A car plant wants a heavy-load flat mobile robot to replace the slat conveyor in final assembly. Each robot carries one painted body from station to station, raises it to working height, and lets assemblers ride and work on its deck. It must turn on the spot and also move sideways. The plant runs and repairs the robots itself: a dead robot must leave the line without power, and drive parts must be changed with it standing on the floor.

The hall is indoors, 5 to 40 °C, with concrete floors, dropped screws and people all round. ISO 3691-4 and EN 1570-1 apply. The maker builds special vehicles. It has welding, machining, sheet-metal and assembly shops, and suppliers for castings, forgings, rubber, plastics, coating, hydraulics and electronics.

| Need | Target |
|---|---|
| Volume | 120 a year |
| Payload | 2,000 kg |
| Own mass | up to 3.3 t |
| Length, width over everything | 6.1 m, 3.7 m |
| Circle swept when turning | up to 6.9 m |
| Deck height | up to 350 mm |
| Deck load | 150 kg on any spot, sag up to 4 mm |
| Body's seat, lowered | up to 770 mm high |
| Lift | at least 700 mm, within 30 s |
| Speed, laden | 1 m/s within 4 s, also up a 2 % ramp |
| Emergency stop, laden, level | within 0.8 m |
| Floor out of flat | 8 mm |
| Stop at a station | ±15 mm |
| Running time | 8 h a charge, from the plant's 48 V floor plates |
| Body's locating holes | four of 20.5 mm; 1,880 mm apart lengthwise, 1,485 to 1,765 mm across in steps of 40 |
| Body set down off centre | up to 8 mm |
| Kit frames under the body, within the payload | up to 200 kg; four 31 mm holes, 600 x 1,630 mm |

## Design

I start with the masses. I allow 2.8 t for the robot, so it weighs 4.8 t laden. Rolling resistance at 2 % is 0.94 kN, the ramp adds 0.94 kN, and reaching 1 m/s in 4 s takes 4,800 x 0.25 = 1.2 kN. The wheels must pull 3.1 kN. For the body I take 5 kN on each support. If it rocks on two opposite ones, each takes 10 kN.

**Lifting 700 mm out of a 350 mm deck**

Four screw columns would lift evenly, but a plain screw with 700 mm of stroke needs more than 700 mm below the table. A single scissor folds flat, so I take that. Its arms are 1,800 mm between eyes and rise from 5.4° to 32.6°, which lifts the table 800 mm.

The flat start sets the force. There the table rises 4.5 mm for each millimetre of cylinder stroke. With about 2,550 kg of body, table and arms, each of two cylinders pushes 2,550 x 9.81 x 4.5 / 2 = 56 kN. An 80 mm bore needs 112 bar for that, and the power pack gives 160. At 9 l/min the 385 mm stroke takes 26 s.

The cylinders push only on the inner arms. The outer arms' lower rollers therefore press upward, with about 6.4 kN each, so all rollers run in channels with a flange above and below. The arms are 20 mm S355 plate, with turned bosses welded in and reamed in line afterwards. Hardened pins run in dry bushes, so there is nothing to grease. Shims take up the error of the welded spans.

The inner and outer arms pass 32 mm apart, clear of fingers. A bellows shuts the well, and a trip edge under the table's rim leads the beams by 29 mm. Hose-burst valves and a normally closed valve hold the load. For service, two steel props swing up under the table.

**Driving without carrying**

If four drive wheels carried everything, each would bear 12 kN laden and far less empty, and grip would change with the load. Instead, four bought castors carry the robot, and springs press the drive wheels down. Two springs of 9 mm wire, squeezed 16 mm, give 3.8 kN a wheel. With the springs relieving the frame, two opposite castors alone would carry (4,800 - 1,550) / 2 = 1,625 kg each. They are rated at 2,200 kg. On high spots of 8 mm the springs relieve only 775 kg; at 3.3 t each of the two then carries 2,260 kg, which is too much.

A fixed pair of drive wheels can turn the robot but cannot move it sideways. I use two swivelling modules, 3,340 mm apart, with two wheels each. Steering motors would add two more drives to maintain. Two wheels 716 mm apart, driven against each other, already turn a module with 2 x 1.15 kN x 0.358 m = 0.82 kN m.

Each wheel needs 3.1 kN / 4 x 0.11 m = 85 N m. A 4.8 N m servo through a 28:1 reducer gives 126 N m after losses, within the reducer's 200. At 3,000 rpm the robot runs at 1.23 m/s. The swivel bearing sees at most 12.4 kN from the springs, against 135 kN static. A wheel has 10 mm of travel each way, and its force runs from 1.4 to 6.2 kN. In an 8 mm hollow 1.9 kN remains. At a grip of 0.6 that passes 1.1 kN, and 0.78 is needed.

The suspension posts stand in seats bored at one pitch in two plates. The housing is screwed together, because a weld would pull the seats out of line.

**A thin frame that people walk on**

The lift stands on four seats 860 mm from the middle, and the castors lie at 1,730 mm. That bends each side by about 6.6 kN x 0.87 m = 5.7 kN m. A single 80 x 60 x 4 mm tube would see some 300 MPa. Two such tubes 198 mm apart, joined as a truss, see about 29 MPa. At 120 a year I saw the frame from box tube and weld it, and drill the hole patterns afterwards through templates.

The deck is 12 mm aluminium in 16 panels, 305 mm above the floor. Steel of equal stiffness would weigh twice as much. The skirts are folded 2 mm steel. Above 213 mm they step back 98 mm, so two laser scanners at opposite corners can look along all four sides. For the same reason I hang no rescue castor on a side: it would stand in the beams and hide people behind it. Its wheel, 8 mm above the floor, would also touch at a ramp's foot, where the floor rises about 12 mm under it.

**Meeting the body**

Two crossbeams stand 1,880 mm apart. Each carries two heads on profile rails, and plungers lock them in 20 mm steps, which gives 1,485 to 1,765 mm between pins. The pin overhangs its carriages, so the outer one sees 10 kN x 240 / 104 = 23 kN, against 38.7. Pointed, hardened pins find their holes from 10 mm aside. Four turned cones on the base plate take the kit frames.

**Power, leads and stopping**

Three 48 V, 100 Ah packs hold 14.4 kWh. I estimate a mean draw of 1.2 kW, or 9.6 kWh a shift. Two sprung shoes take the charge from the floor plates.

Leads lie in ducts beside the main trusses. A slip ring in each swivel's bore feeds the motors, so no lead twists. The fixture's lead climbs the scissor arms, with a loop at each pivot. Hoses run from the power pack to a tee block and on to the cylinders.

Two bought safety controllers hold the whole stop chain. Every stop closes the wheel brakes: 4 x 3.8 kN x 0.6 = 9.1 kN slows the robot at 1.9 m/s². From 1.23 m/s that takes 0.4 m, after about 0.2 m before the brakes bite. Where the scanners' field is muted, at a station, speed is held to 0.1 m/s. The bumper's 23 mm of overtravel then covers an estimated 19 mm of run-on, or 22 in hollows, which has to be measured.

**Building and mending it**

The order is frame, drive modules, castors, lift, electrics, bumper, skirts, deck, fixture. Each module is finished on the bench and lowered through a deck hatch onto dowels. It comes out the same way, with the robot on the floor.

To tow a dead robot, I run four of each module's pad screws into jacking holes. They raise the module 20 mm, the tyres hang 10 mm clear, and the robot rolls on its castors behind a bar in the rear eye.

**Check against the brief**

- Volume: only a few rubber pieces need moulds; the shops' hours for 120 a year have to be added up.
- Payload: met for static strength. The beam behind the cylinders bends most, by 55 kN x 0.23 m, which gives some 170 MPa of 355. The fatigue of its welds is still to be worked out; to be proved at 1.1 times the load.
- Own mass: met, at about 2.9 t by adding up the pieces; it must be weighed.
- Size: met, at 5.5 m by 3.0 m.
- Turning circle: met, 6.19 m over the bumper's corners.
- Deck: met, 305 mm high, with about 2.5 mm of sag at the weakest panel edge.
- Body's seat: met, 688 mm.
- Lift: 800 mm, met; 26 s by pump flow, to be tested.
- Speed, start and ramp: met by calculation. The sprung charging shoes, 10 mm above the floor, touch at the ramp's foot by a few millimetres and ride up.
- Emergency stop: 0.6 m calculated on a flat floor. With all wheels in 8 mm hollows it is 1.0 m: missed. From 1 m/s it would be 0.7 m; to be tested on a dusty floor.
- Floor: met for the drive wheels. The frame is stiff, so two castors can carry it all: missed at 3.3 t, until they are stronger.
- Station stop: to be tested. Two floor cameras read the marks.
- Running time: to be tested; the estimate uses two thirds of the charge.
- Body holes: pitches met. Whether four 20 mm pins enter together, with 0.25 mm of play a side, needs a tolerance sum.
- Set-down, caught from 10 mm, and kit frames, on 30 mm cones: met.
- Hall: sweepers at both ends, 5 mm above the floor, push screws ahead of them. The sides have none, so driving sideways among screws has to be tested; how hot it gets under the deck at 40 °C isn't shown and must be calculated.
- Leaving the line dead: met empty, at up to 1,650 kg a castor. Laden, with the modules raised, two castors could carry 2,450 kg each on an uneven floor, over their 2,200, so the body must come off first: missed. The castors must be rated for at least (2,000 + 3,300) / 2 = 2,650 kg, because the robot is still to be weighed and may come to 3.3 t; whether such a castor fits under its pad has to be worked out.
- Drive repair on the floor: met, with the body off.
- Standards: to be assessed on the first robot.

I accept some weak spots. The swivels have no brake of their own and rely on the wheel brakes. The heads are shifted by hand. The overhung lower rollers spread the arms by an estimated 1.1 mm, of 3 mm to the web. With a broken castor the robot can't be towed. That stays open: the frame needs lifting points, and the plant must say how it can lift 3.3 t.

**Open points**

The model below doesn't have these changes yet:
- Stronger castors: hold up the release, because a laden robot can't be towed away without them.
- Top speed cut to 1 m/s, for the emergency stop.
- Lifting points on the frame, for a robot with a broken castor.

design.py (build123d, millimetres) builds the pieces and their assembly, and ends with product, the parts list, where each made piece names the folder of its shop programs. Part 1 of 5:

FILE: design.py
"""Heavy-load flat mobile robot: a walk-on carrier that lifts a 2000 kg car body."""

import math
from functools import cache
from itertools import combinations

from build123d import *

LENGTH, WIDTH, HEIGHT = 5500, 3000, 486
PAYLOAD = 2000

# Threads and screws
PITCH = {3: 0.5, 4: 0.7, 5: 0.8, 6: 1, 8: 1.25, 10: 1.5, 12: 1.75, 16: 2, 24: 3}
CLEAR = {3: 3.4, 4: 4.5, 5: 5.5, 6: 6.6, 8: 9, 10: 11, 12: 13.5, 16: 17.5}
CAP_HEAD = {3: (5.5, 2.5), 4: (7, 3), 5: (8.5, 4), 6: (10, 5), 8: (13, 6), 10: (16, 8), 12: (18, 10), 16: (24, 14)}  # head, key
BUTTON_HEAD = {4: (7.6, 2.2, 2.5), 5: (9.5, 2.75, 3), 6: (10.5, 3.3, 4)}  # head, height, key
SUNK_KEY = {4: 2.5, 6: 4, 8: 5, 10: 6}
RIVET_NUT = {4: (6, 8.3, 8.7, 4.5), 5: (7, 9.3, 9.8, 5.5), 6: (9, 11.3, 11.2, 6.5)}  # hole, countersunk head, length as set, thread; for walls thinner than the screw
DOWEL = (12, 30)  # ISO 2338; at the fixture's soles its holes are reamed through both pieces once these are aligned

# Deck
DECK_X, DECK_Y, DECK_Z = 1450, 2700, 305
DECK_T, DECK_R, SEAM = 12, 40, 2
SEAM_X, WELL_X, WELL_Y, SEAM_Y = 500, 730, 1100, 1930
DECK_SCREW_X, DECK_SCREW_IN = 440, 20
DECK_SCREWS_Y = {"side": (50, 550, 1050), "bay": (1150, 1880), "corner": (1980, 2480)}
WELL_SCREWS_Y = (230, 550, 870)  # beside the well, clear of the lowered fixture's box and pockets, from under which a side panel slides out
HANDLE_PITCH, HANDLE_THREAD = 260, 6  # two blind M6 in each panel take screw-in handles
SEAL = (3, 10)  # sponge strip in the seams that lie over the electrics

# Frame: four trusses and their cross members
TUBE, FRAME_LOW = 60, 35
FRAME_TOP = DECK_Z - DECK_T
LOW_Z, TOP_Z, FLOOR_Z = FRAME_LOW + TUBE / 2, FRAME_TOP - TUBE / 2, FRAME_LOW + TUBE
MID_Z, POST_H = (LOW_Z + TOP_Z) / 2, TOP_Z - LOW_Z - TUBE
MAIN_X, EDGE_X, END_Y, OUTRIGGER_Y, BRIDGE_Y, CORNER_Y = 770, 1320, 2570, 1530, 1410, 2315
HEAVY, LIGHT, BRACE, SILL = (80, TUBE, 4, 8), (TUBE, TUBE, 3, 6), (40, 40, 3, 6), (100, 30, 4, 6)  # width, height, wall, corner radius
CHORD_L, END_L = 2 * END_Y - TUBE, 2 * EDGE_X + TUBE
CROSS_L, OUTRIGGER_L = 2 * MAIN_X - HEAVY[0], EDGE_X - MAIN_X - (HEAVY[0] + TUBE) / 2
SIDE_BAY_X = EDGE_X - (TUBE + OUTRIGGER_L) / 2
MAIN_POSTS_Y = (300, 700, WELL_Y, OUTRIGGER_Y, SEAM_Y)
WELL_TUBE_Y = WELL_Y + HEAVY[0] / 2  # like the main chords, it stays behind the deck's edge
DIAGONAL_ANGLE, BRACE_Y = 30, 2130
AXLE_Y, CASTOR_Y = ((y + SEAM_Y) / 2 for y in (BRIDGE_Y, OUTRIGGER_Y))
HATCH, CASTOR_PAD_L = (SEAM_Y - y - HEAVY[0] for y in (BRIDGE_Y, OUTRIGGER_Y))
PAD_Z, PAD_T, SEAT_T = 253, 20, 25
DRIVE_PAD, PAD_LEDGE = (600, HATCH - 10), (160, 40, 12)  # the ledges leave 360 for the module's 340
LEDGE_SCREWS, PAD_DOWEL_X, PAD_JACK_X, PAD_DOWEL = 120, 200, 240, (DOWEL[0], 45)
TOW_POST, TOW_WINDOW = (TUBE, 50), (130, 100)
PACK_X, PACK_Y, PACK_HOLES = 1080, 550, (280, 790)
TRAY_Y, TRAY_HOLES = 2340, (1300, 280)
DUCT_X, DUCT = MAIN_X + 75, (60, 40, 2, 4000)  # width, height, wall, length

# Skirts, bumper and what sits in them; heights are above the floor
SHEET = 2
SKIRT_LOW, LEDGE_Z, BAND_TOP, BAND_IN, SKIRT_R = 75, 213, 292, 98, 60
END_SEAM, SIDE_SEAM = 837, 1482
SKIRT_SCREW_IN, SKIRT_SCREW_Z, BAND_SCREW_Z = 20, 115, 252
TAB = (80, 65, 10)
LAMP, LAMP_Z, END_LAMP_X, SIDE_LAMP_Y = (215, 42, 16), 167, 1093, 1680
COVER, COVER_Z, COVER_PITCH, COVER_SCREWS = (205, 73), 170, 802, 185
CONTROL_Z, BUTTON_PITCH, POD_DEEP, POD_WALL, STUD_OUT = 143, 46, 38, 3, 10
BUTTON_POD, DISPLAY, STOP_POD = (232, 76), (130, 108, 30), (113, 78)
BUTTON_POD_X, DISPLAY_X, STOP_POD_X = -201, 55, 205
REAR_STOP_X, RADIO_X, RADIO = 300, -300, (130, 80, 30)
BUMPER_R, BUMPER_DEEP, BUMPER_H, CHANNEL_DEEP = 110, 50, 24, 10
SILL_Z, SILL_TOP = FRAME_LOW + SILL[1] / 2, FRAME_LOW + SILL[1]
CHANNEL_SCREWS = {"end": (-1200, -400, 400, 1200), "side": (-2500, -1500, -500, 500, 1500, 2500)}
SWEEPER_X, SWEEPER_H = 795, 30
SWEEPER, SHORT_SWEEPER = (1090, 55, (-480, 0, 480)), (500, 20, (-200, 200))  # length, how far behind the skirt, screws
SWEEPER_T, SWEEPER_STRIP = 5, (18, 3)
SCANNER_X, SCANNER_Y, SCANNER_Z, SCANNER_SCREWS, SCANNER_GAP, SCANNER_NOTCH = 1386, 2640, 140, 72, 50, (65, 30)
SCANNER, SCANNER_BACK, SCANNER_FOOT = (100, 80, 80), 34, 5
SHELF_T, SHELF_SCREW_Z, SHELF_SCREWS_X = 3, 113, (-15, 15)
CORNER_T, CORNER_LIP_R, CORNER_SCREW_R, CORNER_SCREWS = 20, 42, 50, (20, 70)
# Inside the bumper; depths are from the sill's face. The contact strip lies in the nose, and switches after 1 of travel.
# The chamber behind it then folds flat, which gives 23 of overtravel: its 28 less the two folded walls.
STRIP, STRIP_BACK, STRIP_SLOT, CORNER_STRIP = (9, 4), 42, (10, 5), (6, 88)  # last: the angles at which a corner's strip ends
CHAMBER, CHAMBER_WALL = (12, 40), (3, 2)  # the walls are thinner at their middle, so that they buckle outward
CORNER_WALL, CORNER_RIBS, CORNER_RIB_LEAN = 2.5, (5, 28, 55, 78), 20
LEAD_HOLE, LEAD_NOTCH, LEAD_R = 8, 16, 26

# Drive modules; x is measured from the swivel axis
WHEEL_R, WHEEL_W, WHEEL_X, RIM_R = 110, 80, 358, 95
MOTOR, MOTOR_L, MOTOR_X, MOTOR_HOLES, RATIO = 110, 190, 215, 92, 28
DRIVE, DRIVE_X = (60, 100, 125), 70  # the servo drive on each motor's side
CARRIER_X, CARRIER_T, CARRIER_H, CARRIER_W, EAR_W, EAR_H = 255, 50, 130, 144, 280, 60
REDUCER_D, REDUCER_HOLES, HUB_X, HUB_WEB, HUB_PCD, HUB_PILOT = 100, 108, 350, 15, 63, 40
GUIDE_X, GUIDE_Y, GUIDE_D, POST_THREAD, SLEEVE_D, BUMP = CARRIER_X + CARRIER_T / 2, 110, 25, 26, 32, 10
POST_SPIGOT, POST_SEAT = (18, 2.5), 3
CARRIER_LOW = WHEEL_R - CARRIER_H / 2
BELLY_T, BELLY_Z, SWIVEL_Z, SWIVEL_T, HOUSING = 10, CARRIER_LOW - BUMP, 190, 20, (620, 340)
WALL_Y, WALL_T, WALL_L, WALL_SCREWS_X = 155, 20, 500, (-220, 0, 220)
SPRING_D, SPRING_WIRE, SPRING_COILS, SPRING_FREE = 57, 9, 5, 101
SPRING_Z = CARRIER_LOW + EAR_H
SLEW_BORE, SLEW_D, SLEW_H, SLEW_INNER_PCD, SLEW_OUTER_PCD, SLEW_TRACK = 115, 240, 28, 139, 217, 178
SWIVEL_TOP, GEAR_SEAT, REGISTER = SWIVEL_Z + SWIVEL_T, (262, 1), 3  # milled seats: of the gear in the swivel plate, of the bearing in the pad
GEAR_Z, GEAR_W, GEAR_MODULE, GEAR_TEETH, PINION_TEETH, BACKLASH = SWIVEL_TOP - GEAR_SEAT[1], 12, 3, 84, 18, 0.2
CABLE_BORE, ENCODER_X, ENCODER_D, ENCODER_SCREWS = 100, GEAR_MODULE * (GEAR_TEETH + PINION_TEETH) / 2, 40, 56
SLIP_D, SLIP_FOOT, SLIP_SEAT, OUTLET_H = 90, 4, 62, 18
SLIP_BAR, SLIP_BAR_HOLES = (140, 24, 8), 120
STRAP, STRAP_HOLES, STRAP_AT, STRAP_ANGLE = (141, 14, 2), 125, (77.5, 26), 15
STOP_X, STOP_D, STRIKER_H, STOP_PIN = 205, 30, 20, 25
LEVER_X, LEVER_Z, LEVER_T, LEVER_L, LEVER_W, LEVER_SWING, PIVOT_SEAT = 265, 217, 25, 64, 20, 26, 30
LEVER_STOP, LEVER_STOP_AT = (30, 30, 20), 52  # the lever bears on it right above the striker
LIMIT_AT, SWITCH_D, SWITCH_L, SWITCH_GAP, SWITCH_NUT_T, DOWN_SWITCH_L = (195, 64), 18, 35, 3, 4, 45
CASTOR_R, CASTOR_TRAIL, CASTOR_HOLES, CASTOR_PLATE = 100, 50, (105, 140), (140, 175, 14)

# Scissor lift
ARM_L, ARM_T, ARM_H, ARM_END_R = 1800, 20, 130, 46
PIVOT_Y, PIVOT_Z, UPPER_Z = 900, 85, 254.5
ARM_ANGLE = math.asin((UPPER_Z - PIVOT_Z) / ARM_L)
TORQUE_TUBE_AT, ROD_EYE = 95, (210, 55)  # along and above the arm, from its middle
INNER_TIES, OUTER_TIES = ((-700, 0), (820, 0)), ((-740, 0), (420, -30))  # the second of each takes the twist of the overhung rollers; the outer one passes under the cylinders
CYLINDER_STROKE = 385  # lifts the table by 800
EYE_R, EYE_ANGLE = math.hypot(ARM_L / 2 + ROD_EYE[0], ROD_EYE[1]), math.atan2(ROD_EYE[1], ARM_L / 2 + ROD_EYE[0])
CYLINDER_L = math.sqrt(4 * PIVOT_Y**2 + EYE_R**2 - 4 * PIVOT_Y * EYE_R * math.cos(ARM_ANGLE + EYE_ANGLE))
TOP_ANGLE = math.acos((4 * PIVOT_Y**2 + EYE_R**2 - (CYLINDER_L + CYLINDER_STROKE) ** 2) / (4 * PIVOT_Y * EYE_R)) - EYE_ANGLE
ROLLER_Y, ROLLER_TOP_Y = (ARM_L * math.cos(a) - PIVOT_Y for a in (ARM_ANGLE, TOP_ANGLE))
PIN_D, PIN_HEAD, PIN_HEAD_T, PIN_SCREWS, BUSH_D, BUSH_L = 35, 62, 6, 49, 39, 30
BOSS_D, BOSS_L, WASHER_T, SHIM_T, LUG_T, LUG_R = 64, 48, 2, 2, 15, 38
SPACER = WASHER_T + SHIM_T  # shims of 0 to 4 take up the error of the welded spans; the arms pass 32 apart (EN 1570-1)
INNER_X, CYLINDER_X = 445, 330
OUTER_X, CLEVIS = INNER_X + BOSS_L + SPACER, BOSS_L + 2 * (SPACER + LUG_T)
ROLLER_D, ROLLER_W, ROLLER_X = 79, CLEVIS - BOSS_L - SPACER, OUTER_X + BOSS_L / 2 + SPACER
ROLLER_CROWN = 1000  # the tread's radius across
TRACK, TRACK_X, BEAM_Y = (100, 45, 10), 572, 1000  # height, flange, wall
BASE_BEAM, TABLE_BEAM, ARM_TIE = (100, 100, 8, 16), (80, 100, 8, 16), (60, 60, 4, 8)
BASE_Z, TABLE_Z = PIVOT_Z + 0.5, UPPER_Z - 0.5
TRACK_L, TABLE_X, TABLE_T, RIB_Y, RIB_T, RIB_H = 2 * BEAM_Y - BASE_BEAM[0], 640, 6, (-130, 0), 10, 44
TABLE_TOP, TABLE_BEAM_Y = TABLE_Z + TRACK[0] / 2 + TABLE_T, (TRACK_L + TABLE_BEAM[0]) / 2
FOOT, FOOT_Z, FOOT_SCREW_X, FOOT_SCREWS, REST_X, REST_D = (140, 180, 20), 70, 625, 110, 480, 40
FOOT_Y = (TRACK_L - FOOT[1]) / 2  # in the corner between track and beam
TABLE_SCREWS, BEAM_UNIT_X, BEAM_SCREWS, SWITCH_Z = (1200, 2 * TABLE_BEAM_Y), 150, 90, 112
SWITCHES_Y = (ROLLER_Y + 23, ROLLER_TOP_Y - 23)  # the roller's rim reaches each 6 before the end of its run
PROP_L, PROP_H, PROP_T, PROP_X, PROP_Y, PROP_HEEL = 815, 50, 20, 548, 965, (23, 38)
PROP_Z, PROP_PIN, PROP_BORE, PROP_LUG_T = BASE_Z + (TRACK[0] + PROP_H) / 2, (20, 45), 20.25, 12
TIE_MOUNTS_AT, TIE_H = (-700, -200), 5  # along each arm; the lead's height over its mount

# The lift's guards. A bellows shuts the well. Outside it the table's cover reaches down as a toe guard,
# and the trip edge on that guard lies 29 below the beams, so it is the first thing to meet a foot or a hand.
BELLOWS, BELLOWS_Z, PLEATS, BELLOWS_TUBE = (1360, 2144), 200, 24, (30, 20, 2, 4)
TOE_GUARD, TOE_GUARD_Z = (1444, 2174), 200
TRIP_EDGE, TRIP_GRIP, TRIP_LEAD = (12, 35), 10, (-694, 100)
TRIP_PAD_T, PAD_LEAD_Y, PAD_BUSH_X, BOX_PAD_LEAD = 16, 295, 500, (-760, 40)  # pads under all that overhangs the deck at less than a toe's height

# Body fixture
BASE, BASE_T = (1450, 2180), 20
BASE_TOP = TABLE_TOP + BASE_T
WINDOWS, WINDOW_Y = ((-465, 250), (0, 270), (465, 250)), (-740, 660)  # middle and width; ends
BASE_SCREWS_X = (-540, -150, 150, 540)
CONE_X, CONE_Y, CONE_D, CONE_SCREWS = 300, (-870, 760), 110, 80
CROSSBEAM, CROSSBEAM_L, CROSSBEAM_Y, CAP_T = (100, 70, 5, 8), 1660, (-1000, 880), 3
LEG, LEG_X, LEG_CAP_T, SOLE, SOLE_HOLES = (70, 70, 5, 8), 670, 20, (110, 150, 12), (80, 124)
LEG_H = HEIGHT - CROSSBEAM[1] - BASE_TOP - SOLE[2]
RAIL_X, RAIL_L, RAIL_W, RAIL_PITCH, BED, RAIL_SEAT, STOP_T = 625, 350, 28, 80, (410, 84, 15), 3, 25
BED_TOP, RAIL_Z, RAIL_GROOVE = HEIGHT + BED[2], HEIGHT + BED[2] - RAIL_SEAT, RAIL_W + 0.3
CARRIAGE_H, CARRIAGE_PITCH, CARRIAGE_HOLES = 45, 104, 40
SADDLE, SADDLE_X, SADDLE_Z, SADDLE_GAP, SADDLE_SLOT_W = (208, 100, 77), 695, 505, 64, 20
TIE_ROD_D, TIE_ROD_Z = 16, 552
HEAD_TRAVEL, OVERRUN, NOTCH_PITCH, NOTCH_W, LATCH_X, LATCH_Y = 140, 1, 20, 8.2, 630, 54
HEAD_ARM, HEAD_ARM_X, HEAD_ARM_Z = (345, 120, 20), 747.5, SADDLE_Z + SADDLE[2]
HEAD_SCREWS_X, HEAD_SCREWS_Y, HEAD_THREAD = (603, 745, 788), 22, 23
BLOCK, BLOCK_X, BLOCK_SCREWS, PIN_TIP_Z = (75, 120, 82), 882.5, 84, 742
BLOCK_Z, BLOCK_SHIM = HEAD_ARM_Z + HEAD_ARM[2], 1  # the shim sets the block's height
BLOCK_TOP = BLOCK_Z + BLOCK_SHIM + BLOCK[2]
SOLE_DOWEL_Y, ARM_DOWELS, BLOCK_DOWEL = 60, 170, (16, 40)
DOWEL_SLOT = (DOWEL[0] + 2, DOWEL[0] + 0.1)  # length and width, for the arm's inner dowel
LATCH_T, LATCH_BACK, LATCH_FOOT, PLUNGER_L = 25, 80, 50, 16
ARM_CLAMP = (76, 70, 20)
GUARD, GUARD_X, GUARD_Y, GUARD_SCREWS = (60, 1140, 45), 695, -150, (-500, 0, 500)
POCKET, POCKET_L, POCKET_Y = (150, 50, 4, 6), 75, 335
POCKET_X, POCKET_Z = GUARD_X + (GUARD[0] + POCKET_L) / 2, BASE_TOP + GUARD[2] - POCKET[1] / 2 - 1
JUNCTION, JUNCTION_AT, JUNCTION_SCREWS, JUNCTION_HOLE = (340, 350, 50), (-630, 25), ((-60, -130), (-60, 130), (15, 0)), (140, 45)
LINK, LINK_AT, LINK_SCREWS = (70, 900, 12), (237, 180), (-400, -130, 130, 400)
CABLE_HOLE = 20
MAST_AT, MAST_H, MAST_CAP = (-20, 735), 105, (104, 100, 10)
SENSOR_STEM, SENSOR_FLANGE, SENSOR_SCREWS = 18, (36, 62, 6), [(0, -24), (0, 24)]

# Electrics. Each unit: its x on the tray, then the size of its case
TRAY, TRAY_T, TRAY_LIP = (1360, 360), 3, 25
TRAY_Z = FLOOR_Z + TRAY_T
SAFETY_X, SAFETY = -530, (190, 150, 60)
COMPUTER_X, COMPUTER = -190, (220, 160, 60)
CAMERA = (90, 90, 50)
BOARD_X, BOARD, STANDOFF_H = 190, (170, 110, 1.6), 10
BOARD_HOLES = [(x, y) for x in (-80, 0, 80) for y in (-50, 50)]
BOARD_PLUGS = {"supply": (64, 43), "rear": (30, 43), "charge": (-22, 43), "safety": (-60, 43), "sounder": (62, -43), "router": (24, -43), "front": (-22, -43), "computer": (-60, -43)}
BOARD_LAMPS = {"power": (73, -16), "alive": (31, 2)}
BOARD_COVER, BOARD_COVER_WALL = (BOARD[0] + 12, BOARD[1] + 12, 28), 2.5
ROUTER_X, ROUTER = 390, (110, 140, 40)
SOUNDER_X, SOUNDER = 560, (90, 90, 50)
CONVERTER_X, CONVERTER = -320, (160, 150, 55)
RESISTOR_X, RESISTOR = -62, (30, 100, 25)
BUS_BAR_X, BUS_BAR = 81, (64, 130, 40)
CONTACTOR_X, CONTACTOR = (152, 244, 336), (66, 100, 60)
SIGNAL_BOX_Y, SIGNAL_BOX = -TRAY_HOLES[1] / 2, (62, 310, 30)
FUSE_X, FUSE = 440, (64, 110, 40)
ISOLATOR_X, ISOLATOR = 560, (90, 110, 60)
CHARGER_X, CHARGER, CHARGER_SCREWS, CONTACT_STROKE = -150, (160, 180, 62), 120, 15  # between the sweepers and between the drive wheels
STATION_X, STATION, STATION_SCREWS = -365, (50, 80, 74), [(0, -28), (0, 28)]  # under the front tray; its face hangs 21 above the floor
BATTERY = (360, 740, 170)

UP, DOWN, ALONG, ACROSS = (0, 0, 1), (0, 0, -1), (0, 1, 0), (1, 0, 0)
BOTH = (-1, 1)
ON, UNDER = (Align.CENTER, Align.CENTER, Align.MIN), (Align.CENTER, Align.CENTER, Align.MAX)


def place(x=0, y=0, z=0, x_dir=ACROSS, z_dir=UP):
    return Plane((x, y, z), x_dir, z_dir).location


def grid(x_pitch, y_pitch):
    return [(i * x_pitch / 2, j * y_pitch / 2) for i in BOTH for j in BOTH]


def ring(diameter, count, start=0):
    return [(diameter / 2 * math.cos(a), diameter / 2 * math.sin(a)) for a in (math.radians(start + 360 * k / count) for k in range(count))]


def core(d):
    """The tap drill."""
    return {8: 6.8, 12: 10.2}.get(d, round(d - PITCH[d], 2))


def turned(profile):
    """A round body from its (radius, z) outline."""
    with BuildPart(mode=Mode.PRIVATE) as body:
        with BuildSketch(Plane.XZ):
            Polygon(*profile, align=None)
        revolve(axis=Axis.Z)
    return body.part


@cache
def blind_thread(d, depth):
    """What a blind tapped hole takes out below z = 0: thread, run-out and drill point."""
    r, floor = core(d) / 2, -depth - 3 * PITCH[d]
    return turned([(0, 0), (0, floor - 0.6 * r), (r, floor), (r, -depth), (d / 2, -depth), (d / 2, 0)])


def sunk_hole(d):
    CounterSinkHole(CLEAR[d] / 2, 1.12 * d, counter_sink_angle=90)


def hole(size, depth):
    """A plain hole of that diameter, or the seat of that rivet nut."""
    if isinstance(size, tuple):
        CounterSinkHole(size[0] / 2, size[1] / 2, depth, counter_sink_angle=90)
    else:
        Hole(size / 2, depth)


def tube(section, length, top=(), side=(), under=(), mitre=0):
    """Box tube along x with parallel ends. Holes: top and under (x, y, size), in the -y side (x, z, size)."""
    w, h, wall, r = section
    lean = math.tan(math.radians(mitre)) * w
    with BuildPart() as part:
        with BuildSketch(Plane.YZ):
            RectangleRounded(w, h, r)
            RectangleRounded(w - 2 * wall, h - 2 * wall, r - wall, mode=Mode.SUBTRACT)
        extrude(amount=length / 2 + lean, both=True)
        if mitre:
            with BuildSketch():
                Polygon((-length / 2 - lean, -w), (length / 2 - lean, -w), (length / 2 + lean, w), (lean - length / 2, w), align=None)
            extrude(amount=h, both=True, mode=Mode.INTERSECT)
        for spot, d in [*((Pos(x, y, h / 2), d) for x, y, d in top), *((Pos(x, y, -h / 2), d) for x, y, d in under), *((Pos(x, -w / 2, z) * Rot(X=90), d) for x, z, d in side)]:
            with Locations(spot):
                hole(d, wall + 1)
    return part.part


def plate(size, holes=(), sunk=(), radius=0, windows=()):
    """A flat rectangle on z = 0. holes: (x, y, diameter); sunk: (x, y, screw); windows: (x, y, width, length, radius)."""
    with BuildPart() as part:
        with BuildSketch():
            RectangleRounded(*size[:2], radius) if radius else Rectangle(*size[:2])
            for x, y, w, l, r in windows:
                with Locations((x, y)):
                    RectangleRounded(w, l, r, mode=Mode.SUBTRACT)
            for x, y, d in holes:
                with Locations((x, y)):
                    Circle(d / 2, mode=Mode.SUBTRACT)
        extrude(amount=size[2])
        for x, y, d in sunk:
            with Locations((x, y, size[2])):
                sunk_hole(d)
    return part.part


def sized(points, d):
    return [(x, y, d) for x, y in points]


def folded(near, far, near_radii, far_radii):
    """The section of a sheet with right-angled folds, from the corner points of its two faces."""
    with BuildSketch(mode=Mode.PRIVATE) as section:
        with BuildLine():
            for points, radii in ((near, near_radii), (far, far_radii)):
                here = Vector(points[0])
                for corner, after, r in zip(map(Vector, points[1:]), map(Vector, points[2:]), radii):
                    u, v = (corner - here).normalized(), (after - corner).normalized()
                    Line(here, corner - u * r)
                    here = corner + v * r
                    RadiusArc(corner - u * r, here, -r * u.cross(v).Z)
                Line(here, points[-1])
            Line(near[0], far[0])
            Line(near[-1], far[-1])
        make_face()
    return section.sketch


# ---------------------------------------------------------------- Standard fasteners


def screw(d, length, head, key, socket):
    top = head[-1][1]
    with BuildPart() as part:
        add(turned([(0, -length), (0.4 * d, -length), (d / 2, 0.1 * d - length), *head, (0, top)]))
        with BuildSketch(Plane.XY.offset(top)):
            RegularPolygon(key / 2, 6, major_radius=False)
        extrude(amount=-socket, mode=Mode.SUBTRACT)
    return part.part


@cache
def make_cap_screw(d, length):
    r, key = CAP_HEAD[d][0] / 2, CAP_HEAD[d][1]
    return screw(d, length, [(d / 2, 0), (r, 0), (r, 0.9 * d), (r - 0.1 * d, d)], key, 0.55 * d)


@cache
def make_sunk_screw(d, length):
    return screw(d, length, [(d / 2, -0.62 * d), (1.12 * d, 0)], SUNK_KEY[d], 0.44 * d)


@cache
def make_button_screw(d, length):
    head, h, key = BUTTON_HEAD[d]
    return screw(d, length, [(d / 2, 0), (head / 2, 0), (head / 2, 0.15 * h), (0.4 * head, 0.62 * h), (0.24 * head, h)], key, 0.6 * h)


def hex_nut(d, flats, height):
    with BuildPart() as nut:
        with BuildSketch():
            RegularPolygon(flats / 2, 6, major_radius=False)
            Circle(d / 2, mode=Mode.SUBTRACT)
        extrude(amount=height)
    return nut.part


def make_stud_nut():
    return hex_nut(4, 7, 3.2)


def make_strip_nut():
    return hex_nut(5, 8, 4.7)


def make_castor_nut():
    with BuildPart() as nut:
        add(hex_nut(12, 18, 10.8))
        add(turned([(6, 10.8), (8.45, 10.8), (8.45, 13.2), (7.2, 14.4), (6, 14.4)]))
    return nut.part


def make_switch_nut():
    return hex_nut(SWITCH_D, 24, SWITCH_NUT_T)


def make_rivet_nut(d):
    body, head, length, thread = RIVET_NUT[d]
    neck = 0.6 * d
    return turned([(neck, 0), (head / 2, 0), (body / 2, (body - head) / 2), (body / 2, -length), (d / 2, -length), (d / 2, thread - length), (neck, thread - length)])


def make_lead_sleeve():
    r = LEAD_HOLE / 2 + 0.15
    return turned([(2.5, 0), (r, 0), (r, 8), (2.5, 8)])


def grommet(hole_d, bore, length):
    """Soft, and 0.4 larger than its hole; the flange lies on z = 0."""
    r = hole_d / 2 + 0.2
    return turned([(bore / 2, -length), (r, -length), (r, 0), (r + 3, 0), (r + 3, 2), (bore / 2, 2)])


def make_cable_bush():
    return grommet(CABLE_HOLE, 12, 6)


def make_dowel(d, length):
    return turned([(0, 0), (0.4 * d, 0), (d / 2, 0.1 * d), (d / 2, length - 0.1 * d), (0.4 * d, length), (0, length)])


def make_tie_mount():
    """A steel saddle with its tie drawn tight; the lead runs along x."""
    with BuildPart() as mount:
        Box(14, 14, 1.8, align=ON)
        with Locations(Pos(Z=TIE_H) * Rot(Y=90)):
            Cylinder(4.4, 5)
            Cylinder(3, 5, mode=Mode.SUBTRACT)
    return mount.part


def make_weld_stud():
    return turned([(0, 0), (6, 0), (6, 1), (2, 1), (2, 10), (0, 10)])


# ---------------------------------------------------------------- Frame

DECK_ROWS = {MAIN_X: {**DECK_SCREWS_Y, "side": WELL_SCREWS_Y}, EDGE_X: DECK_SCREWS_Y}
CHORD_NUTS = {x: [(s * y, 0, RIVET_NUT[6]) for row in rows.values() for y in row for s in BOTH] for x, rows in DECK_ROWS.items()}
SEAMS = {"end": (-END_SEAM, END_SEAM), "side": (-SIDE_SEAM, 0, SIDE_SEAM)}
SKIRT_SCREWS = {wall: [x + s * SKIRT_SCREW_IN for x in seams for s in BOTH] for wall, seams in SEAMS.items()}
DIAGONAL_L = POST_H / math.sin(math.radians(DIAGONAL_ANGLE))
BRACE_L = OUTRIGGER_L * math.sqrt(2)


def make_main_top_chord():
    return tube(HEAVY, CHORD_L, top=CHORD_NUTS[MAIN_X])


def make_main_low_chord():
    return tube(HEAVY, CHORD_L)


def make_edge_top_chord():
    return tube(LIGHT, CHORD_L, top=CHORD_NUTS[EDGE_X], side=[(y, BAND_SCREW_Z - TOP_Z, RIVET_NUT[6]) for y in SKIRT_SCREWS["side"]])


def make_edge_low_chord():
    return tube(LIGHT, CHORD_L)


def make_end_top_chord():  # a little short, to clear the band's bend
    return tube(LIGHT, END_L - 6, top=[(s * DECK_SCREW_X, 0, RIVET_NUT[6]) for s in BOTH], side=[(x, BAND_SCREW_Z - TOP_Z, RIVET_NUT[6]) for x in SKIRT_SCREWS["end"]])


def make_end_low_chord():
    return tube(LIGHT, END_L)


def make_well_cross_tube():
    return tube(HEAVY, CROSS_L, top=[(s * DECK_SCREW_X, WELL_TUBE_Y - WELL_Y - DECK_SCREW_IN, RIVET_NUT[6]) for s in BOTH])


def make_seam_cross_tube():
    return tube(HEAVY, CROSS_L, top=sized(grid(2 * DECK_SCREW_X, 2 * DECK_SCREW_IN), RIVET_NUT[6]))


def make_cross_tube():
    return tube(HEAVY, CROSS_L)


def make_tray_bearer():
    return tube(LIGHT, CROSS_L, top=[*((s * TRAY_HOLES[0] / 2, 0, RIVET_NUT[6]) for s in BOTH), *((x, 0, RIVET_NUT[5]) for _, x in ears(SIGNAL_BOX))])


def make_outrigger():
    return tube(HEAVY, OUTRIGGER_L)


def make_pack_bearer():
    return tube(LIGHT, OUTRIGGER_L, top=[(x - SIDE_BAY_X, 0, RIVET_NUT[6]) for x in (DUCT_X, PACK_X - PACK_HOLES[0] / 2, PACK_X + PACK_HOLES[0] / 2)])


def make_post():
    return tube(LIGHT, POST_H)


def make_scanner_post():
    return tube(LIGHT, POST_H, top=[(SHELF_SCREW_Z - MID_Z, x, RIVET_NUT[6]) for x in SHELF_SCREWS_X])


def make_diagonal():
    return tube(BRACE, DIAGONAL_L, mitre=90 - DIAGONAL_ANGLE)


def make_corner_brace():
    return tube(BRACE, BRACE_L, mitre=45)


def make_side_sill():
    return tube(SILL, CHORD_L + 2 * TUBE, side=[(y, 0, 4) for y in CHANNEL_SCREWS["side"]])


def make_end_sill():
    y = END_Y + (TUBE + SILL[0]) / 2 - DECK_Y + SHEET
    return tube(SILL, END_L, side=[(x, 0, 4) for x in CHANNEL_SCREWS["end"]], under=[(s * SWEEPER_X + x, y + back, 4) for _, back, screws in (SWEEPER, SHORT_SWEEPER) for s in BOTH for x in screws])


def polar(radius, angle):
    return radius * math.cos(math.radians(angle)), radius * math.sin(math.radians(angle))


CORNER_R = BUMPER_R - BUMPER_DEEP
CORNER_HOLES = [polar(CORNER_SCREW_R, angle) for angle in CORNER_SCREWS]


def make_sill_corner():
    """About the centre of its rounding; the bumper's lead comes in through the notch."""
    with BuildPart() as corner:
        with BuildSketch() as outline:
            with Locations((CORNER_R, CORNER_R)):
                Rectangle(SILL[0], SILL[0], align=Align.MAX)
            fillet(outline.vertices().sort_by(Axis((0, 0, 0), (1, 1, 0)))[-1], CORNER_R)
            with Locations(polar(CORNER_R, 45)):
                SlotCenterToCenter(2 * (CORNER_R - LEAD_R), LEAD_NOTCH, rotation=45, mode=Mode.SUBTRACT)
            with Locations(*CORNER_HOLES):
                Circle(2.5, mode=Mode.SUBTRACT)
        extrude(amount=CORNER_T)
    return corner.part


def make_skirt_tab():
    return plate(TAB, [(s * SKIRT_SCREW_IN, SKIRT_SCREW_Z - SILL_TOP - TAB[1] / 2, 6) for s in BOTH])


LEDGE_X, LEDGE_Y = (DRIVE_PAD[0] - PAD_LEDGE[0]) / 2, (HATCH - PAD_LEDGE[1]) / 2


def make_pad_ledge():
    """A drive pad is shimmed level on four of these; two of them carry its dowels."""
    return plate(PAD_LEDGE, [*((s * LEDGE_SCREWS / 2, 0, 10) for s in BOTH), (PAD_DOWEL_X - LEDGE_X, 0, PAD_DOWEL[0])])


def make_castor_pad():
    return plate((220, CASTOR_PAD_L, PAD_T), sized(grid(*CASTOR_HOLES), CLEAR[12]))


def make_tow_post():
    """It stands between the rear chords, and takes the towing eye."""
    return plate((POST_H, *TOW_POST), [(CONTROL_Z - MID_Z, 0, 24)])


def make_lift_seat():
    return plate((150, FOOT[1] - 10, SEAT_T), [(FOOT_SCREW_X - CROSS_L / 2 + 75, s * FOOT_SCREWS / 2, 16) for s in BOTH])


# ---------------------------------------------------------------- Deck


def deck_panel(x0, x1, y0, y1, screws, hand=0):
    """The panel between those lines of the deck, about its middle; hand rounds the outer corner on that side."""
    middle = Vector(x0 + x1, y0 + y1) / 2
    with BuildPart() as panel:
        with BuildSketch() as outline:
            Rectangle(x1 - x0, y1 - y0)
            if hand:
                fillet(outline.vertices().sort_by(Axis((0, 0, 0), (hand, 1, 0)))[-1], DECK_R)
        extrude(amount=DECK_T)
        with Locations(*[((x - middle.X) * (hand or 1), y - middle.Y, DECK_T) for x, y in screws]):
            sunk_hole(6)
        with Locations(*[(0, s * HANDLE_PITCH / 2, DECK_T) for s in BOTH]):
            add(blind_thread(6, HANDLE_THREAD), mode=Mode.SUBTRACT)
    return panel.part


GAP = SEAM / 2
PANELS = {"side": (WELL_X, DECK_X, GAP, WELL_Y - GAP), "bay": (SEAM_X + GAP, DECK_X, WELL_Y + GAP, SEAM_Y - GAP), "corner": (SEAM_X + GAP, DECK_X, SEAM_Y + GAP, DECK_Y),
          "drive": (GAP - SEAM_X, SEAM_X - GAP, WELL_Y + GAP, SEAM_Y - GAP), "end": (GAP - SEAM_X, SEAM_X - GAP, SEAM_Y + GAP, DECK_Y)}
PANEL_SCREWS = {**{kind: [(x, y) for x, rows in DECK_ROWS.items() for y in rows[kind]] for kind in DECK_SCREWS_Y},
                "drive": [(s * DECK_SCREW_X, y) for s in BOTH for y in (WELL_Y + DECK_SCREW_IN, SEAM_Y - DECK_SCREW_IN)],
                "end": [(s * DECK_SCREW_X, y) for s in BOTH for y in (SEAM_Y + DECK_SCREW_IN, END_Y)]}


def make_side_panel():
    return deck_panel(*PANELS["side"], PANEL_SCREWS["side"])


def make_bay_panel():
    return deck_panel(*PANELS["bay"], PANEL_SCREWS["bay"])


def make_right_corner_panel():
    return deck_panel(*PANELS["corner"], PANEL_SCREWS["corner"], 1)


def make_left_corner_panel():
    return deck_panel(*PANELS["corner"], PANEL_SCREWS["corner"], -1)


def make_drive_panel():
    return deck_panel(*PANELS["drive"], PANEL_SCREWS["drive"])


def make_end_panel():
    return deck_panel(*PANELS["end"], PANEL_SCREWS["end"])


def make_seam_seal():
    return plate((SEAL[0], PANELS["end"][3] - PANELS["end"][2], SEAL[1]))


# ---------------------------------------------------------------- Skirts and bumper
# Seen from outside: x along the wall, y the height above the floor, z outward from the sheet's inner face.


def straight_skirt(length, windows, nuts=()):
    t, band = SHEET, -BAND_IN
    section = folded([(SKIRT_LOW, 0), (LEDGE_Z - t, 0), (LEDGE_Z - t, band), (BAND_TOP, band)], [(SKIRT_LOW, t), (LEDGE_Z, t), (LEDGE_Z, band + t), (BAND_TOP, band + t)], [t, 2 * t], [2 * t, t])
    with BuildPart() as skirt:
        extrude(Plane.YZ * section, length / 2 - GAP, both=True)
        with BuildSketch():
            for x, y, size in windows:
                with Locations((x, y)):
                    RectangleRounded(*size[:2], 3)
        extrude(amount=t, mode=Mode.SUBTRACT)
        for x, y in nuts:
            with Locations((x, y, t)):
                hole(RIVET_NUT[4], 2 * t)
        with Locations(*[(s * (length / 2 - SKIRT_SCREW_IN), y) for s in BOTH for y in (SKIRT_SCREW_Z, BAND_SCREW_Z)]):
            Hole(CLEAR[6] / 2)
    return skirt.part


def make_front_skirt():
    return straight_skirt(2 * END_SEAM, [(BUTTON_POD_X, CONTROL_Z, BUTTON_POD), (DISPLAY_X, CONTROL_Z, DISPLAY), (STOP_POD_X, CONTROL_Z, STOP_POD)])


def make_rear_skirt():  # with a second stop button, the isolator's handle, a window before the towing eye, and the radio
    return straight_skirt(2 * END_SEAM, [*((x, CONTROL_Z, STOP_POD) for x in (REAR_STOP_X, ISOLATOR_X)), (0, CONTROL_Z, TOW_WINDOW), (RADIO_X, CONTROL_Z, RADIO)])


def make_side_skirt():
    middles = [s * COVER_PITCH / 2 for s in BOTH]
    return straight_skirt(SIDE_SEAM, [(x, COVER_Z, (160, 50)) for x in middles], [(x + s * COVER_SCREWS / 2, COVER_Z) for x in middles for s in BOTH])


def make_side_cover():
    return plate((*COVER, SHEET), [(s * COVER_SCREWS / 2, 0, CLEAR[4]) for s in BOTH], radius=3)


def wrap(inset, radius, low, high):
    """A strip from the end seam round the right-hand corner to the side seam."""
    x, back, t = DECK_X - inset, inset + SIDE_SEAM + GAP - DECK_Y + SHEET, SHEET
    section = folded([(END_SEAM + GAP, 0), (x - t, 0), (x - t, back)], [(END_SEAM + GAP, t), (x, t), (x, back)], [radius - t], [radius])
    return extrude(Plane.XZ.offset(-low) * section, high - low, dir=ALONG, mode=Mode.PRIVATE)


def make_right_corner_skirt():
    side = Plane((DECK_X, 0, SHEET - DECK_Y), DOWN, ACROSS)  # x on it: minus the distance from the robot's middle
    with BuildPart() as skirt:
        add(wrap(0, SKIRT_R, SKIRT_LOW, LEDGE_Z))
        with BuildSketch():
            with Locations((END_LAMP_X, LAMP_Z)):
                RectangleRounded(*LAMP[:2], 3)
            with Locations((END_SEAM + SKIRT_SCREW_IN, SKIRT_SCREW_Z)):
                Circle(CLEAR[6] / 2)
        extrude(amount=SHEET, mode=Mode.SUBTRACT)
        with BuildSketch(side):
            with Locations((-SIDE_LAMP_Y, LAMP_Z)):
                RectangleRounded(*LAMP[:2], 3)
            with Locations((-SIDE_SEAM - SKIRT_SCREW_IN, SKIRT_SCREW_Z)):
                Circle(CLEAR[6] / 2)
        extrude(amount=-SHEET, mode=Mode.SUBTRACT)
    return skirt.part


def make_left_corner_skirt():
    """Its corner is cut down before the scanner."""
    reach, deep = SCANNER_NOTCH
    with BuildPart() as skirt:
        add(mirror(make_right_corner_skirt(), Plane.YZ, mode=Mode.PRIVATE))
        with Locations((-DECK_X, LEDGE_Z, SHEET)):
            Box(2 * reach, 2 * deep, 2 * reach, mode=Mode.SUBTRACT)
    return skirt.part


def make_corner_band():
    with BuildPart() as band:
        add(wrap(BAND_IN, 2 * SHEET, LEDGE_Z - SHEET, BAND_TOP))
        with Locations((END_SEAM + SKIRT_SCREW_IN, BAND_SCREW_Z), place(DECK_X - BAND_IN, BAND_SCREW_Z, BAND_IN + SIDE_SEAM + SKIRT_SCREW_IN + SHEET - DECK_Y, DOWN, ACROSS)):
            Hole(CLEAR[6] / 2, 2 * SHEET)
    return band.part


def flat_band(length):
    """The band beside a scanner; its seam lies at x = 0."""
    with BuildPart() as band:
        with Locations((GAP, LEDGE_Z - SHEET)):
            Box(length, BAND_TOP - LEDGE_Z + SHEET, SHEET, align=Align.MIN)
        with Locations((SKIRT_SCREW_IN, BAND_SCREW_Z)):
            Hole(CLEAR[6] / 2)
    return band.part


def make_end_band():
    return mirror(flat_band(DECK_X - BAND_IN - END_SEAM - SCANNER_GAP), Plane.YZ)


def make_side_band():
    return flat_band(DECK_Y - BAND_IN - SIDE_SEAM - SCANNER_GAP)


def make_ledge():
    """The shelf between a corner skirt and its band, about the deck's corner."""
    x, y = END_SEAM + GAP - DECK_X, SIDE_SEAM + GAP - DECK_Y
    with BuildPart() as part:
        with BuildSketch() as outline:
            Polygon((x, -BAND_IN), (-BAND_IN, -BAND_IN), (-BAND_IN, y), (-SHEET, y), (-SHEET, -SHEET), (x, -SHEET), align=None)
            fillet(outline.vertices().sort_by(Axis((0, 0, 0), (1, 1, 0)))[-1], SKIRT_R - SHEET)
        extrude(amount=SHEET)
    return part.part


# Beside a scanner the ledge is two strips, which end 3 short of its case.
SIDE_LEDGE_L, END_LEDGE_L = SCANNER_Y - SCANNER_BACK - 3 - SIDE_SEAM - GAP, SCANNER_X - SCANNER[0] / 2 - 3 - END_SEAM - GAP


def make_scanner_ledge():
    return plate((BAND_IN - SHEET, SIDE_LEDGE_L, SHEET))


def make_end_ledge():
    return plate((END_LEDGE_L, BAND_IN - SHEET, SHEET))


def pod(size, holes):
    """A recess behind a window of the skirt, for 22 mm panel buttons."""
    w, h = size
    with BuildPart() as part:
        with BuildSketch():
            RectangleRounded(w + 4 * STUD_OUT, h + 14, 5)
        extrude(amount=-POD_WALL)
        with BuildSketch():
            RectangleRounded(w + 2 * POD_WALL, h + 2 * POD_WALL, 3 + POD_WALL)
        extrude(amount=-POD_DEEP - POD_WALL)
        with BuildSketch():
            RectangleRounded(w, h, 3)
        extrude(amount=-POD_DEEP, mode=Mode.SUBTRACT)
        with Locations(*[(x, 0) for x in holes]):
            Hole(22.4 / 2)
        with GridLocations(w + 2 * STUD_OUT, 0, 2, 1):
            CounterBoreHole(CLEAR[4] / 2, 6.5, 1.2)
    return part.part


BUTTONS_X = [BUTTON_PITCH * (k - 1.5) for k in range(4)]


def make_button_pod():
    return pod(BUTTON_POD, BUTTONS_X)


def make_stop_pod():
    return pod(STOP_POD[::-1], [0])  # its studs lie above and below


def flush_unit(size):
    """A bought unit whose face lies flush in a window, with two ears behind the sheet."""
    w, h, deep = size
    with BuildPart() as unit:
        with BuildSketch(Plane.XY.offset(SHEET)):
            RectangleRounded(w - 0.6, h - 0.6, 3)
        extrude(amount=-deep - SHEET)
        with BuildSketch():
            RectangleRounded(w + 4 * STUD_OUT, h - 10, 4)
        extrude(amount=-POD_WALL)
        with GridLocations(w + 2 * STUD_OUT, 0, 2, 1):
            CounterBoreHole(CLEAR[4] / 2, 6.5, 1.2)
    return unit.part


def make_signal_lamp():
    return flush_unit(LAMP)


def make_display():
    return flush_unit(DISPLAY)


def make_radio():
    return flush_unit(RADIO)


@cache
def make_push_button():
    return turned([(0, -34), (9, -34), (9, -20), (11, -20), (11, 0), (14.5, 0), (14.5, 9), (12.5, 11), (11, 11), (11, 12.5), (0, 13)])


def make_key_switch():
    with BuildPart() as switch:
        add(make_push_button())
        with BuildSketch(Plane.YZ):
            with Locations((0, 29)):
                RectangleRounded(22, 34, 8)
        extrude(amount=1.2, both=True)
        with BuildSketch(Plane.XY.offset(POD_DEEP + SHEET + 3)):
            with Locations((0, -15)):
                Circle(11)
                Rectangle(8, 36, align=(Align.CENTER, Align.MAX))
        extrude(amount=2)
    return switch.part


def make_button_nut():
    return hex_nut(22, 26, 5)


def make_stop_body():
    return turned([(0, -40), (10, -40), (10, -18), (11, -18), (11, 0), (14.75, 0), (14.75, 11), (9.1, 11), (9.1, 0), (0, 0)])


def make_stop_head():
    with BuildPart() as head:
        with Locations((0, 0, 20)):
            Cylinder(20, 19, align=ON)
        fillet(head.edges().group_by(Axis.Z)[-1], 9)
        with Locations((0, 0, 5)):
            Cylinder(9, 15, align=ON)
    return head.part


def channel_section():
    with BuildSketch(mode=Mode.PRIVATE) as section:
        Rectangle(BUMPER_H, CHANNEL_DEEP, align=(Align.CENTER, Align.MIN))
        with Locations((0, 6.1)):
            Rectangle(20, 4.2, mode=Mode.SUBTRACT)
        with Locations((0, 9)):
            Rectangle(12, 2, mode=Mode.SUBTRACT)
    return section.sketch


def bumper_section():
    """A nose on a hollow chamber and a T-foot. On the bench a cord draws the contact strip, lead last, into the slot in the nose."""
    nose, (near, far) = BUMPER_DEEP - BUMPER_H / 2, CHAMBER
    end, middle = (BUMPER_H / 2 - wall for wall in CHAMBER_WALL)
    with BuildSketch(mode=Mode.PRIVATE) as section:
        with Locations((0, nose)):
            Circle(BUMPER_H / 2, arc_size=180, align=(Align.CENTER, Align.MIN))
        with Locations((0, CHANNEL_DEEP)):
            Rectangle(BUMPER_H, nose - CHANNEL_DEEP, align=(Align.CENTER, Align.MIN))
        with Locations((0, 6.35)):
            Rectangle(19, 3.5)
        with Locations((0, 9)):
            Rectangle(11, 2)
        Polygon((end, near), (middle, (near + far) / 2), (end, far), (-end, far), (-middle, (near + far) / 2), (-end, near), align=None, mode=Mode.SUBTRACT)
        with Locations((0, STRIP_BACK)):
            Rectangle(*STRIP_SLOT, align=(Align.CENTER, Align.MIN), mode=Mode.SUBTRACT)
    return section.sketch


BUMPER_L = {"end": WIDTH - 2 * BUMPER_R, "side": LENGTH - 2 * BUMPER_R}


def bumper_channel(wall):
    with BuildPart() as channel:
        extrude(Plane.YZ * channel_section(), BUMPER_L[wall] / 2, both=True)
        with Locations(*[(x, 0, 4) for x in CHANNEL_SCREWS[wall]]):
            sunk_hole(4)
    return channel.part


def make_end_channel():
    return bumper_channel("end")


def make_side_channel():
    return bumper_channel("side")

def bumper(wall):
    with BuildPart() as rubber:
        extrude(Plane.YZ * bumper_section(), BUMPER_L[wall] / 2, both=True)
    return rubber.part


def make_end_bumper():
    return bumper("end")


def make_side_bumper():
    return bumper("side")


def make_contact_strip(wall):
    with BuildPart() as strip:
        Box(BUMPER_L[wall], *STRIP, align=ON)
    return strip.part


CORNER_STRIP_R, CORNER_TOP = CORNER_R + STRIP_BACK, CORNER_T - BUMPER_H / 2


def make_bumper_corner():
    """Its lip lies on the sill's corner. Strip and chamber lie as in the straight bumpers, but are open below; leaning ribs hold the nose out until the strip has switched."""
    r, nose, roof = BUMPER_H / 2, BUMPER_R - BUMPER_H / 2, BUMPER_H / 2 - CORNER_WALL
    back, web, slot, slot_top = CORNER_R + CORNER_WALL, CORNER_R + CHAMBER[1], CORNER_STRIP_R + STRIP_SLOT[1], STRIP_SLOT[0] / 2
    lip = Vector(nose, 0) + Vector(*polar(r, -30))
    with BuildPart() as corner:
        with BuildSketch(Plane.XZ):
            with BuildLine():
                Polyline((nose, r), (CORNER_LIP_R, r), (CORNER_LIP_R, CORNER_TOP), (CORNER_R, CORNER_TOP), (CORNER_R, -r), (back, -r), (back, roof), (web, roof), (web, -r),
                         (CORNER_STRIP_R, -r), (CORNER_STRIP_R, slot_top), (slot, slot_top), (slot, lip.Y), lip)
                ThreePointArc(lip, (BUMPER_R, 0), (nose, r))
            make_face()
        revolve(axis=Axis.Z, revolution_arc=90)
        with BuildSketch(Plane.XY.offset(-r)):
            with Locations(*[Rot(Z=a) * Pos(back - 1) * Rot(Z=CORNER_RIB_LEAN) for a in CORNER_RIBS]):
                Rectangle(BUMPER_DEEP, CORNER_WALL, align=(Align.MIN, Align.CENTER))
            Circle(web + 1, mode=Mode.INTERSECT)
        extrude(amount=r + roof)
        with Locations(Rot(Z=45) * Pos(CORNER_R - 1, 0, LEAD_HOLE / 2)):
            Box(STRIP_BACK + 2, LEAD_HOLE, BUMPER_H, align=(Align.MIN, Align.CENTER, Align.MAX), mode=Mode.SUBTRACT)
        with Locations(*CORNER_HOLES):
            Hole(CLEAR[5] / 2)
    return corner.part


def make_corner_contact_strip():
    with BuildPart() as strip:
        with BuildSketch(Plane.XZ.rotated((0, 0, CORNER_STRIP[0]))):
            with Locations((CORNER_STRIP_R + STRIP[1] / 2, 0)):
                Rectangle(*STRIP[::-1])
        revolve(axis=Axis.Z, revolution_arc=CORNER_STRIP[1] - CORNER_STRIP[0])
    return strip.part


SWEEPER_SECTION = [(0, -12), (0, 22), (-SWEEPER_H, 22), (-SWEEPER_H, 17), (-SWEEPER_T, 15), (-SWEEPER_T, -12)]


def sweeper(length, _, screws):
    with BuildPart() as part:
        with BuildSketch(Plane.YZ):
            Polygon(*SWEEPER_SECTION, align=None)
        extrude(amount=length / 2, both=True)
        with Locations(*[Pos(x, 0, 0) * Rot(X=90) for x in screws]):
            Hole(CLEAR[4] / 2, SWEEPER_T + 1)
    return part.part


def make_sweeper():
    return sweeper(*SWEEPER)


def make_short_sweeper():
    return sweeper(*SHORT_SWEEPER)


def sweeper_strip(length, _, screws):
    return plate((length - 20, *SWEEPER_STRIP), [(x, 0, CLEAR[4]) for x in screws], radius=3)


def make_sweeper_strip():
    return sweeper_strip(*SWEEPER)


def make_short_sweeper_strip():
    return sweeper_strip(*SHORT_SWEEPER)


def make_scanner_shelf():
    """About the scanner's axis, with a flange down the corner post."""
    t, back = SHELF_T, END_Y + TUBE / 2 - SCANNER_Y
    left, low = EDGE_X - TUBE / 2 - SCANNER_X, SHELF_SCREW_Z - SCANNER_Z - 10
    with BuildPart() as shelf:
        extrude(Plane.YZ.offset(left) * folded([(30, 0), (back + t, 0), (back + t, low)], [(30, t), (back, t), (back, low)], [t], [2 * t]), 48 - left, dir=ACROSS)
        with Locations(*[(s * SCANNER_SCREWS / 2, 0, t) for s in BOTH]):
            hole(RIVET_NUT[5], 2 * t)
        with Locations(*[Pos(EDGE_X + x - SCANNER_X, back, SHELF_SCREW_Z - SCANNER_Z + t) * Rot(X=90) for x in SHELF_SCREWS_X]):
            Hole(CLEAR[6] / 2, 2 * t)
    return shelf.part


def make_scanner():
    w, deep, h = SCANNER
    with BuildPart() as scanner:
        with BuildSketch():
            with Locations((0, deep / 2 - SCANNER_BACK)):
                RectangleRounded(w, deep, 25)
        extrude(amount=h)
        with Locations(*[(s * SCANNER_SCREWS / 2, 0, h) for s in BOTH]):
            CounterBoreHole(CLEAR[5] / 2, 6, h - SCANNER_FOOT)
        with Locations((0, 0, h)):
            Cone(25, 22, 36, align=ON)
            Cylinder(26, 6, align=ON)
        with Locations((0, 0, h + 36)):
            Cylinder(24, 6, align=ON)
    return scanner.part


# ---------------------------------------------------------------- Drive modules and castors

GUIDES = grid(2 * GUIDE_X, 2 * GUIDE_Y)
WALL_HOLES = [(x, s * WALL_Y) for x in WALL_SCREWS_X for s in BOTH]
GUIDE_L, SLEEVE_L, SPRING_L = SWIVEL_Z - BELLY_Z, SWIVEL_Z - BUMP - CARRIER_LOW, SWIVEL_Z - SPRING_Z
SLEW_Z, REGISTER_D = PAD_Z + REGISTER - SLEW_H, SLEW_D + 0.2  # the ring can shift 0.1; the gears' backlash allows 0.5
PAD_HOLES = [(x + s * LEDGE_SCREWS / 2, y) for x, y in grid(2 * LEDGE_X, 2 * LEDGE_Y) for s in BOTH]
PAD_DOWELS, PAD_JACKS = [(s * PAD_DOWEL_X, s * LEDGE_Y) for s in BOTH], grid(2 * PAD_JACK_X, 2 * LEDGE_Y)
PAD_DOWEL_BORE = 12.1  # the pad slides on its dowels
SLIP_HOLES = [(s * SLIP_BAR_HOLES / 2, 0) for s in BOTH]
STRAP_PLACE = Rot(Z=STRAP_ANGLE) * Pos(*STRAP_AT)
STRAP_ENDS = [tuple((STRAP_PLACE * Pos(s * STRAP_HOLES / 2)).position)[:2] for s in BOTH]  # on the slip ring, on the pad


def make_drive_pad():
    """Screwed down onto the frame's ledges, so the module lifts out through its deck hatch, on eyes in the four M10 jacking holes.
    Four of its own screws, run home in those holes, raise it 20 on its dowels: the tyres then hang 10 clear of the floor, at any swivel angle, for towing.
    The bearing's register and the encoder's bore are cut in one set-up, which fixes the gears' mesh."""
    holes = [(0, 0, SLEW_TRACK + 12), *sized(ring(SLEW_OUTER_PCD, 12, 15), CLEAR[8]), (-ENCODER_X, 0, ENCODER_D), *((-ENCODER_X, s * ENCODER_SCREWS / 2, 4) for s in BOTH),
             *((LIMIT_AT[0], s * LIMIT_AT[1], SWITCH_D) for s in BOTH), (LEVER_X, 0, PIVOT_SEAT), *sized(PAD_HOLES, CLEAR[10]), *sized(PAD_JACKS, 10), *sized(PAD_DOWELS, PAD_DOWEL_BORE), (*STRAP_ENDS[1], 5)]
    with BuildPart() as pad:
        add(plate((*DRIVE_PAD, PAD_T), holes, radius=10))
        add(turned([(0, 0), (REGISTER_D / 2 + 0.5, 0), (REGISTER_D / 2, 0.5), (REGISTER_D / 2, REGISTER), (0, REGISTER)]), mode=Mode.SUBTRACT)
    return pad.part


def make_lever_stop():
    return plate(LEVER_STOP)


def post_seats():
    """Bored H7 at one pitch in the swivel plate and in the belly plate, so that the posts stand parallel within 0.03."""
    with Locations(*GUIDES):
        Cylinder(POST_SPIGOT[0] / 2, POST_SEAT, align=ON, mode=Mode.SUBTRACT)


def swivel_blank(holes=(), sunk=()):
    return plate((*HOUSING, SWIVEL_T), [(0, 0, CABLE_BORE), *holes], sunk, radius=25, windows=[(x, y, 70, 60, 12) for x, y in grid(380, 150)])


def make_swivel_plate():
    with BuildPart() as part:
        add(swivel_blank([*sized(ring(SLEW_INNER_PCD, 12), 8), *sized(SLIP_HOLES, 5), (-STOP_X, 0, STOP_PIN)], sized(GUIDES + WALL_HOLES, 10)))
        with Locations((0, 0, SWIVEL_T)):
            Cylinder(GEAR_SEAT[0] / 2, GEAR_SEAT[1], align=UNDER, mode=Mode.SUBTRACT)
        post_seats()
    return part.part


def wall_plate(height):
    return plate((WALL_L, height, WALL_T), windows=[(s * 115, 0, 170, 75, 20) for s in BOTH])
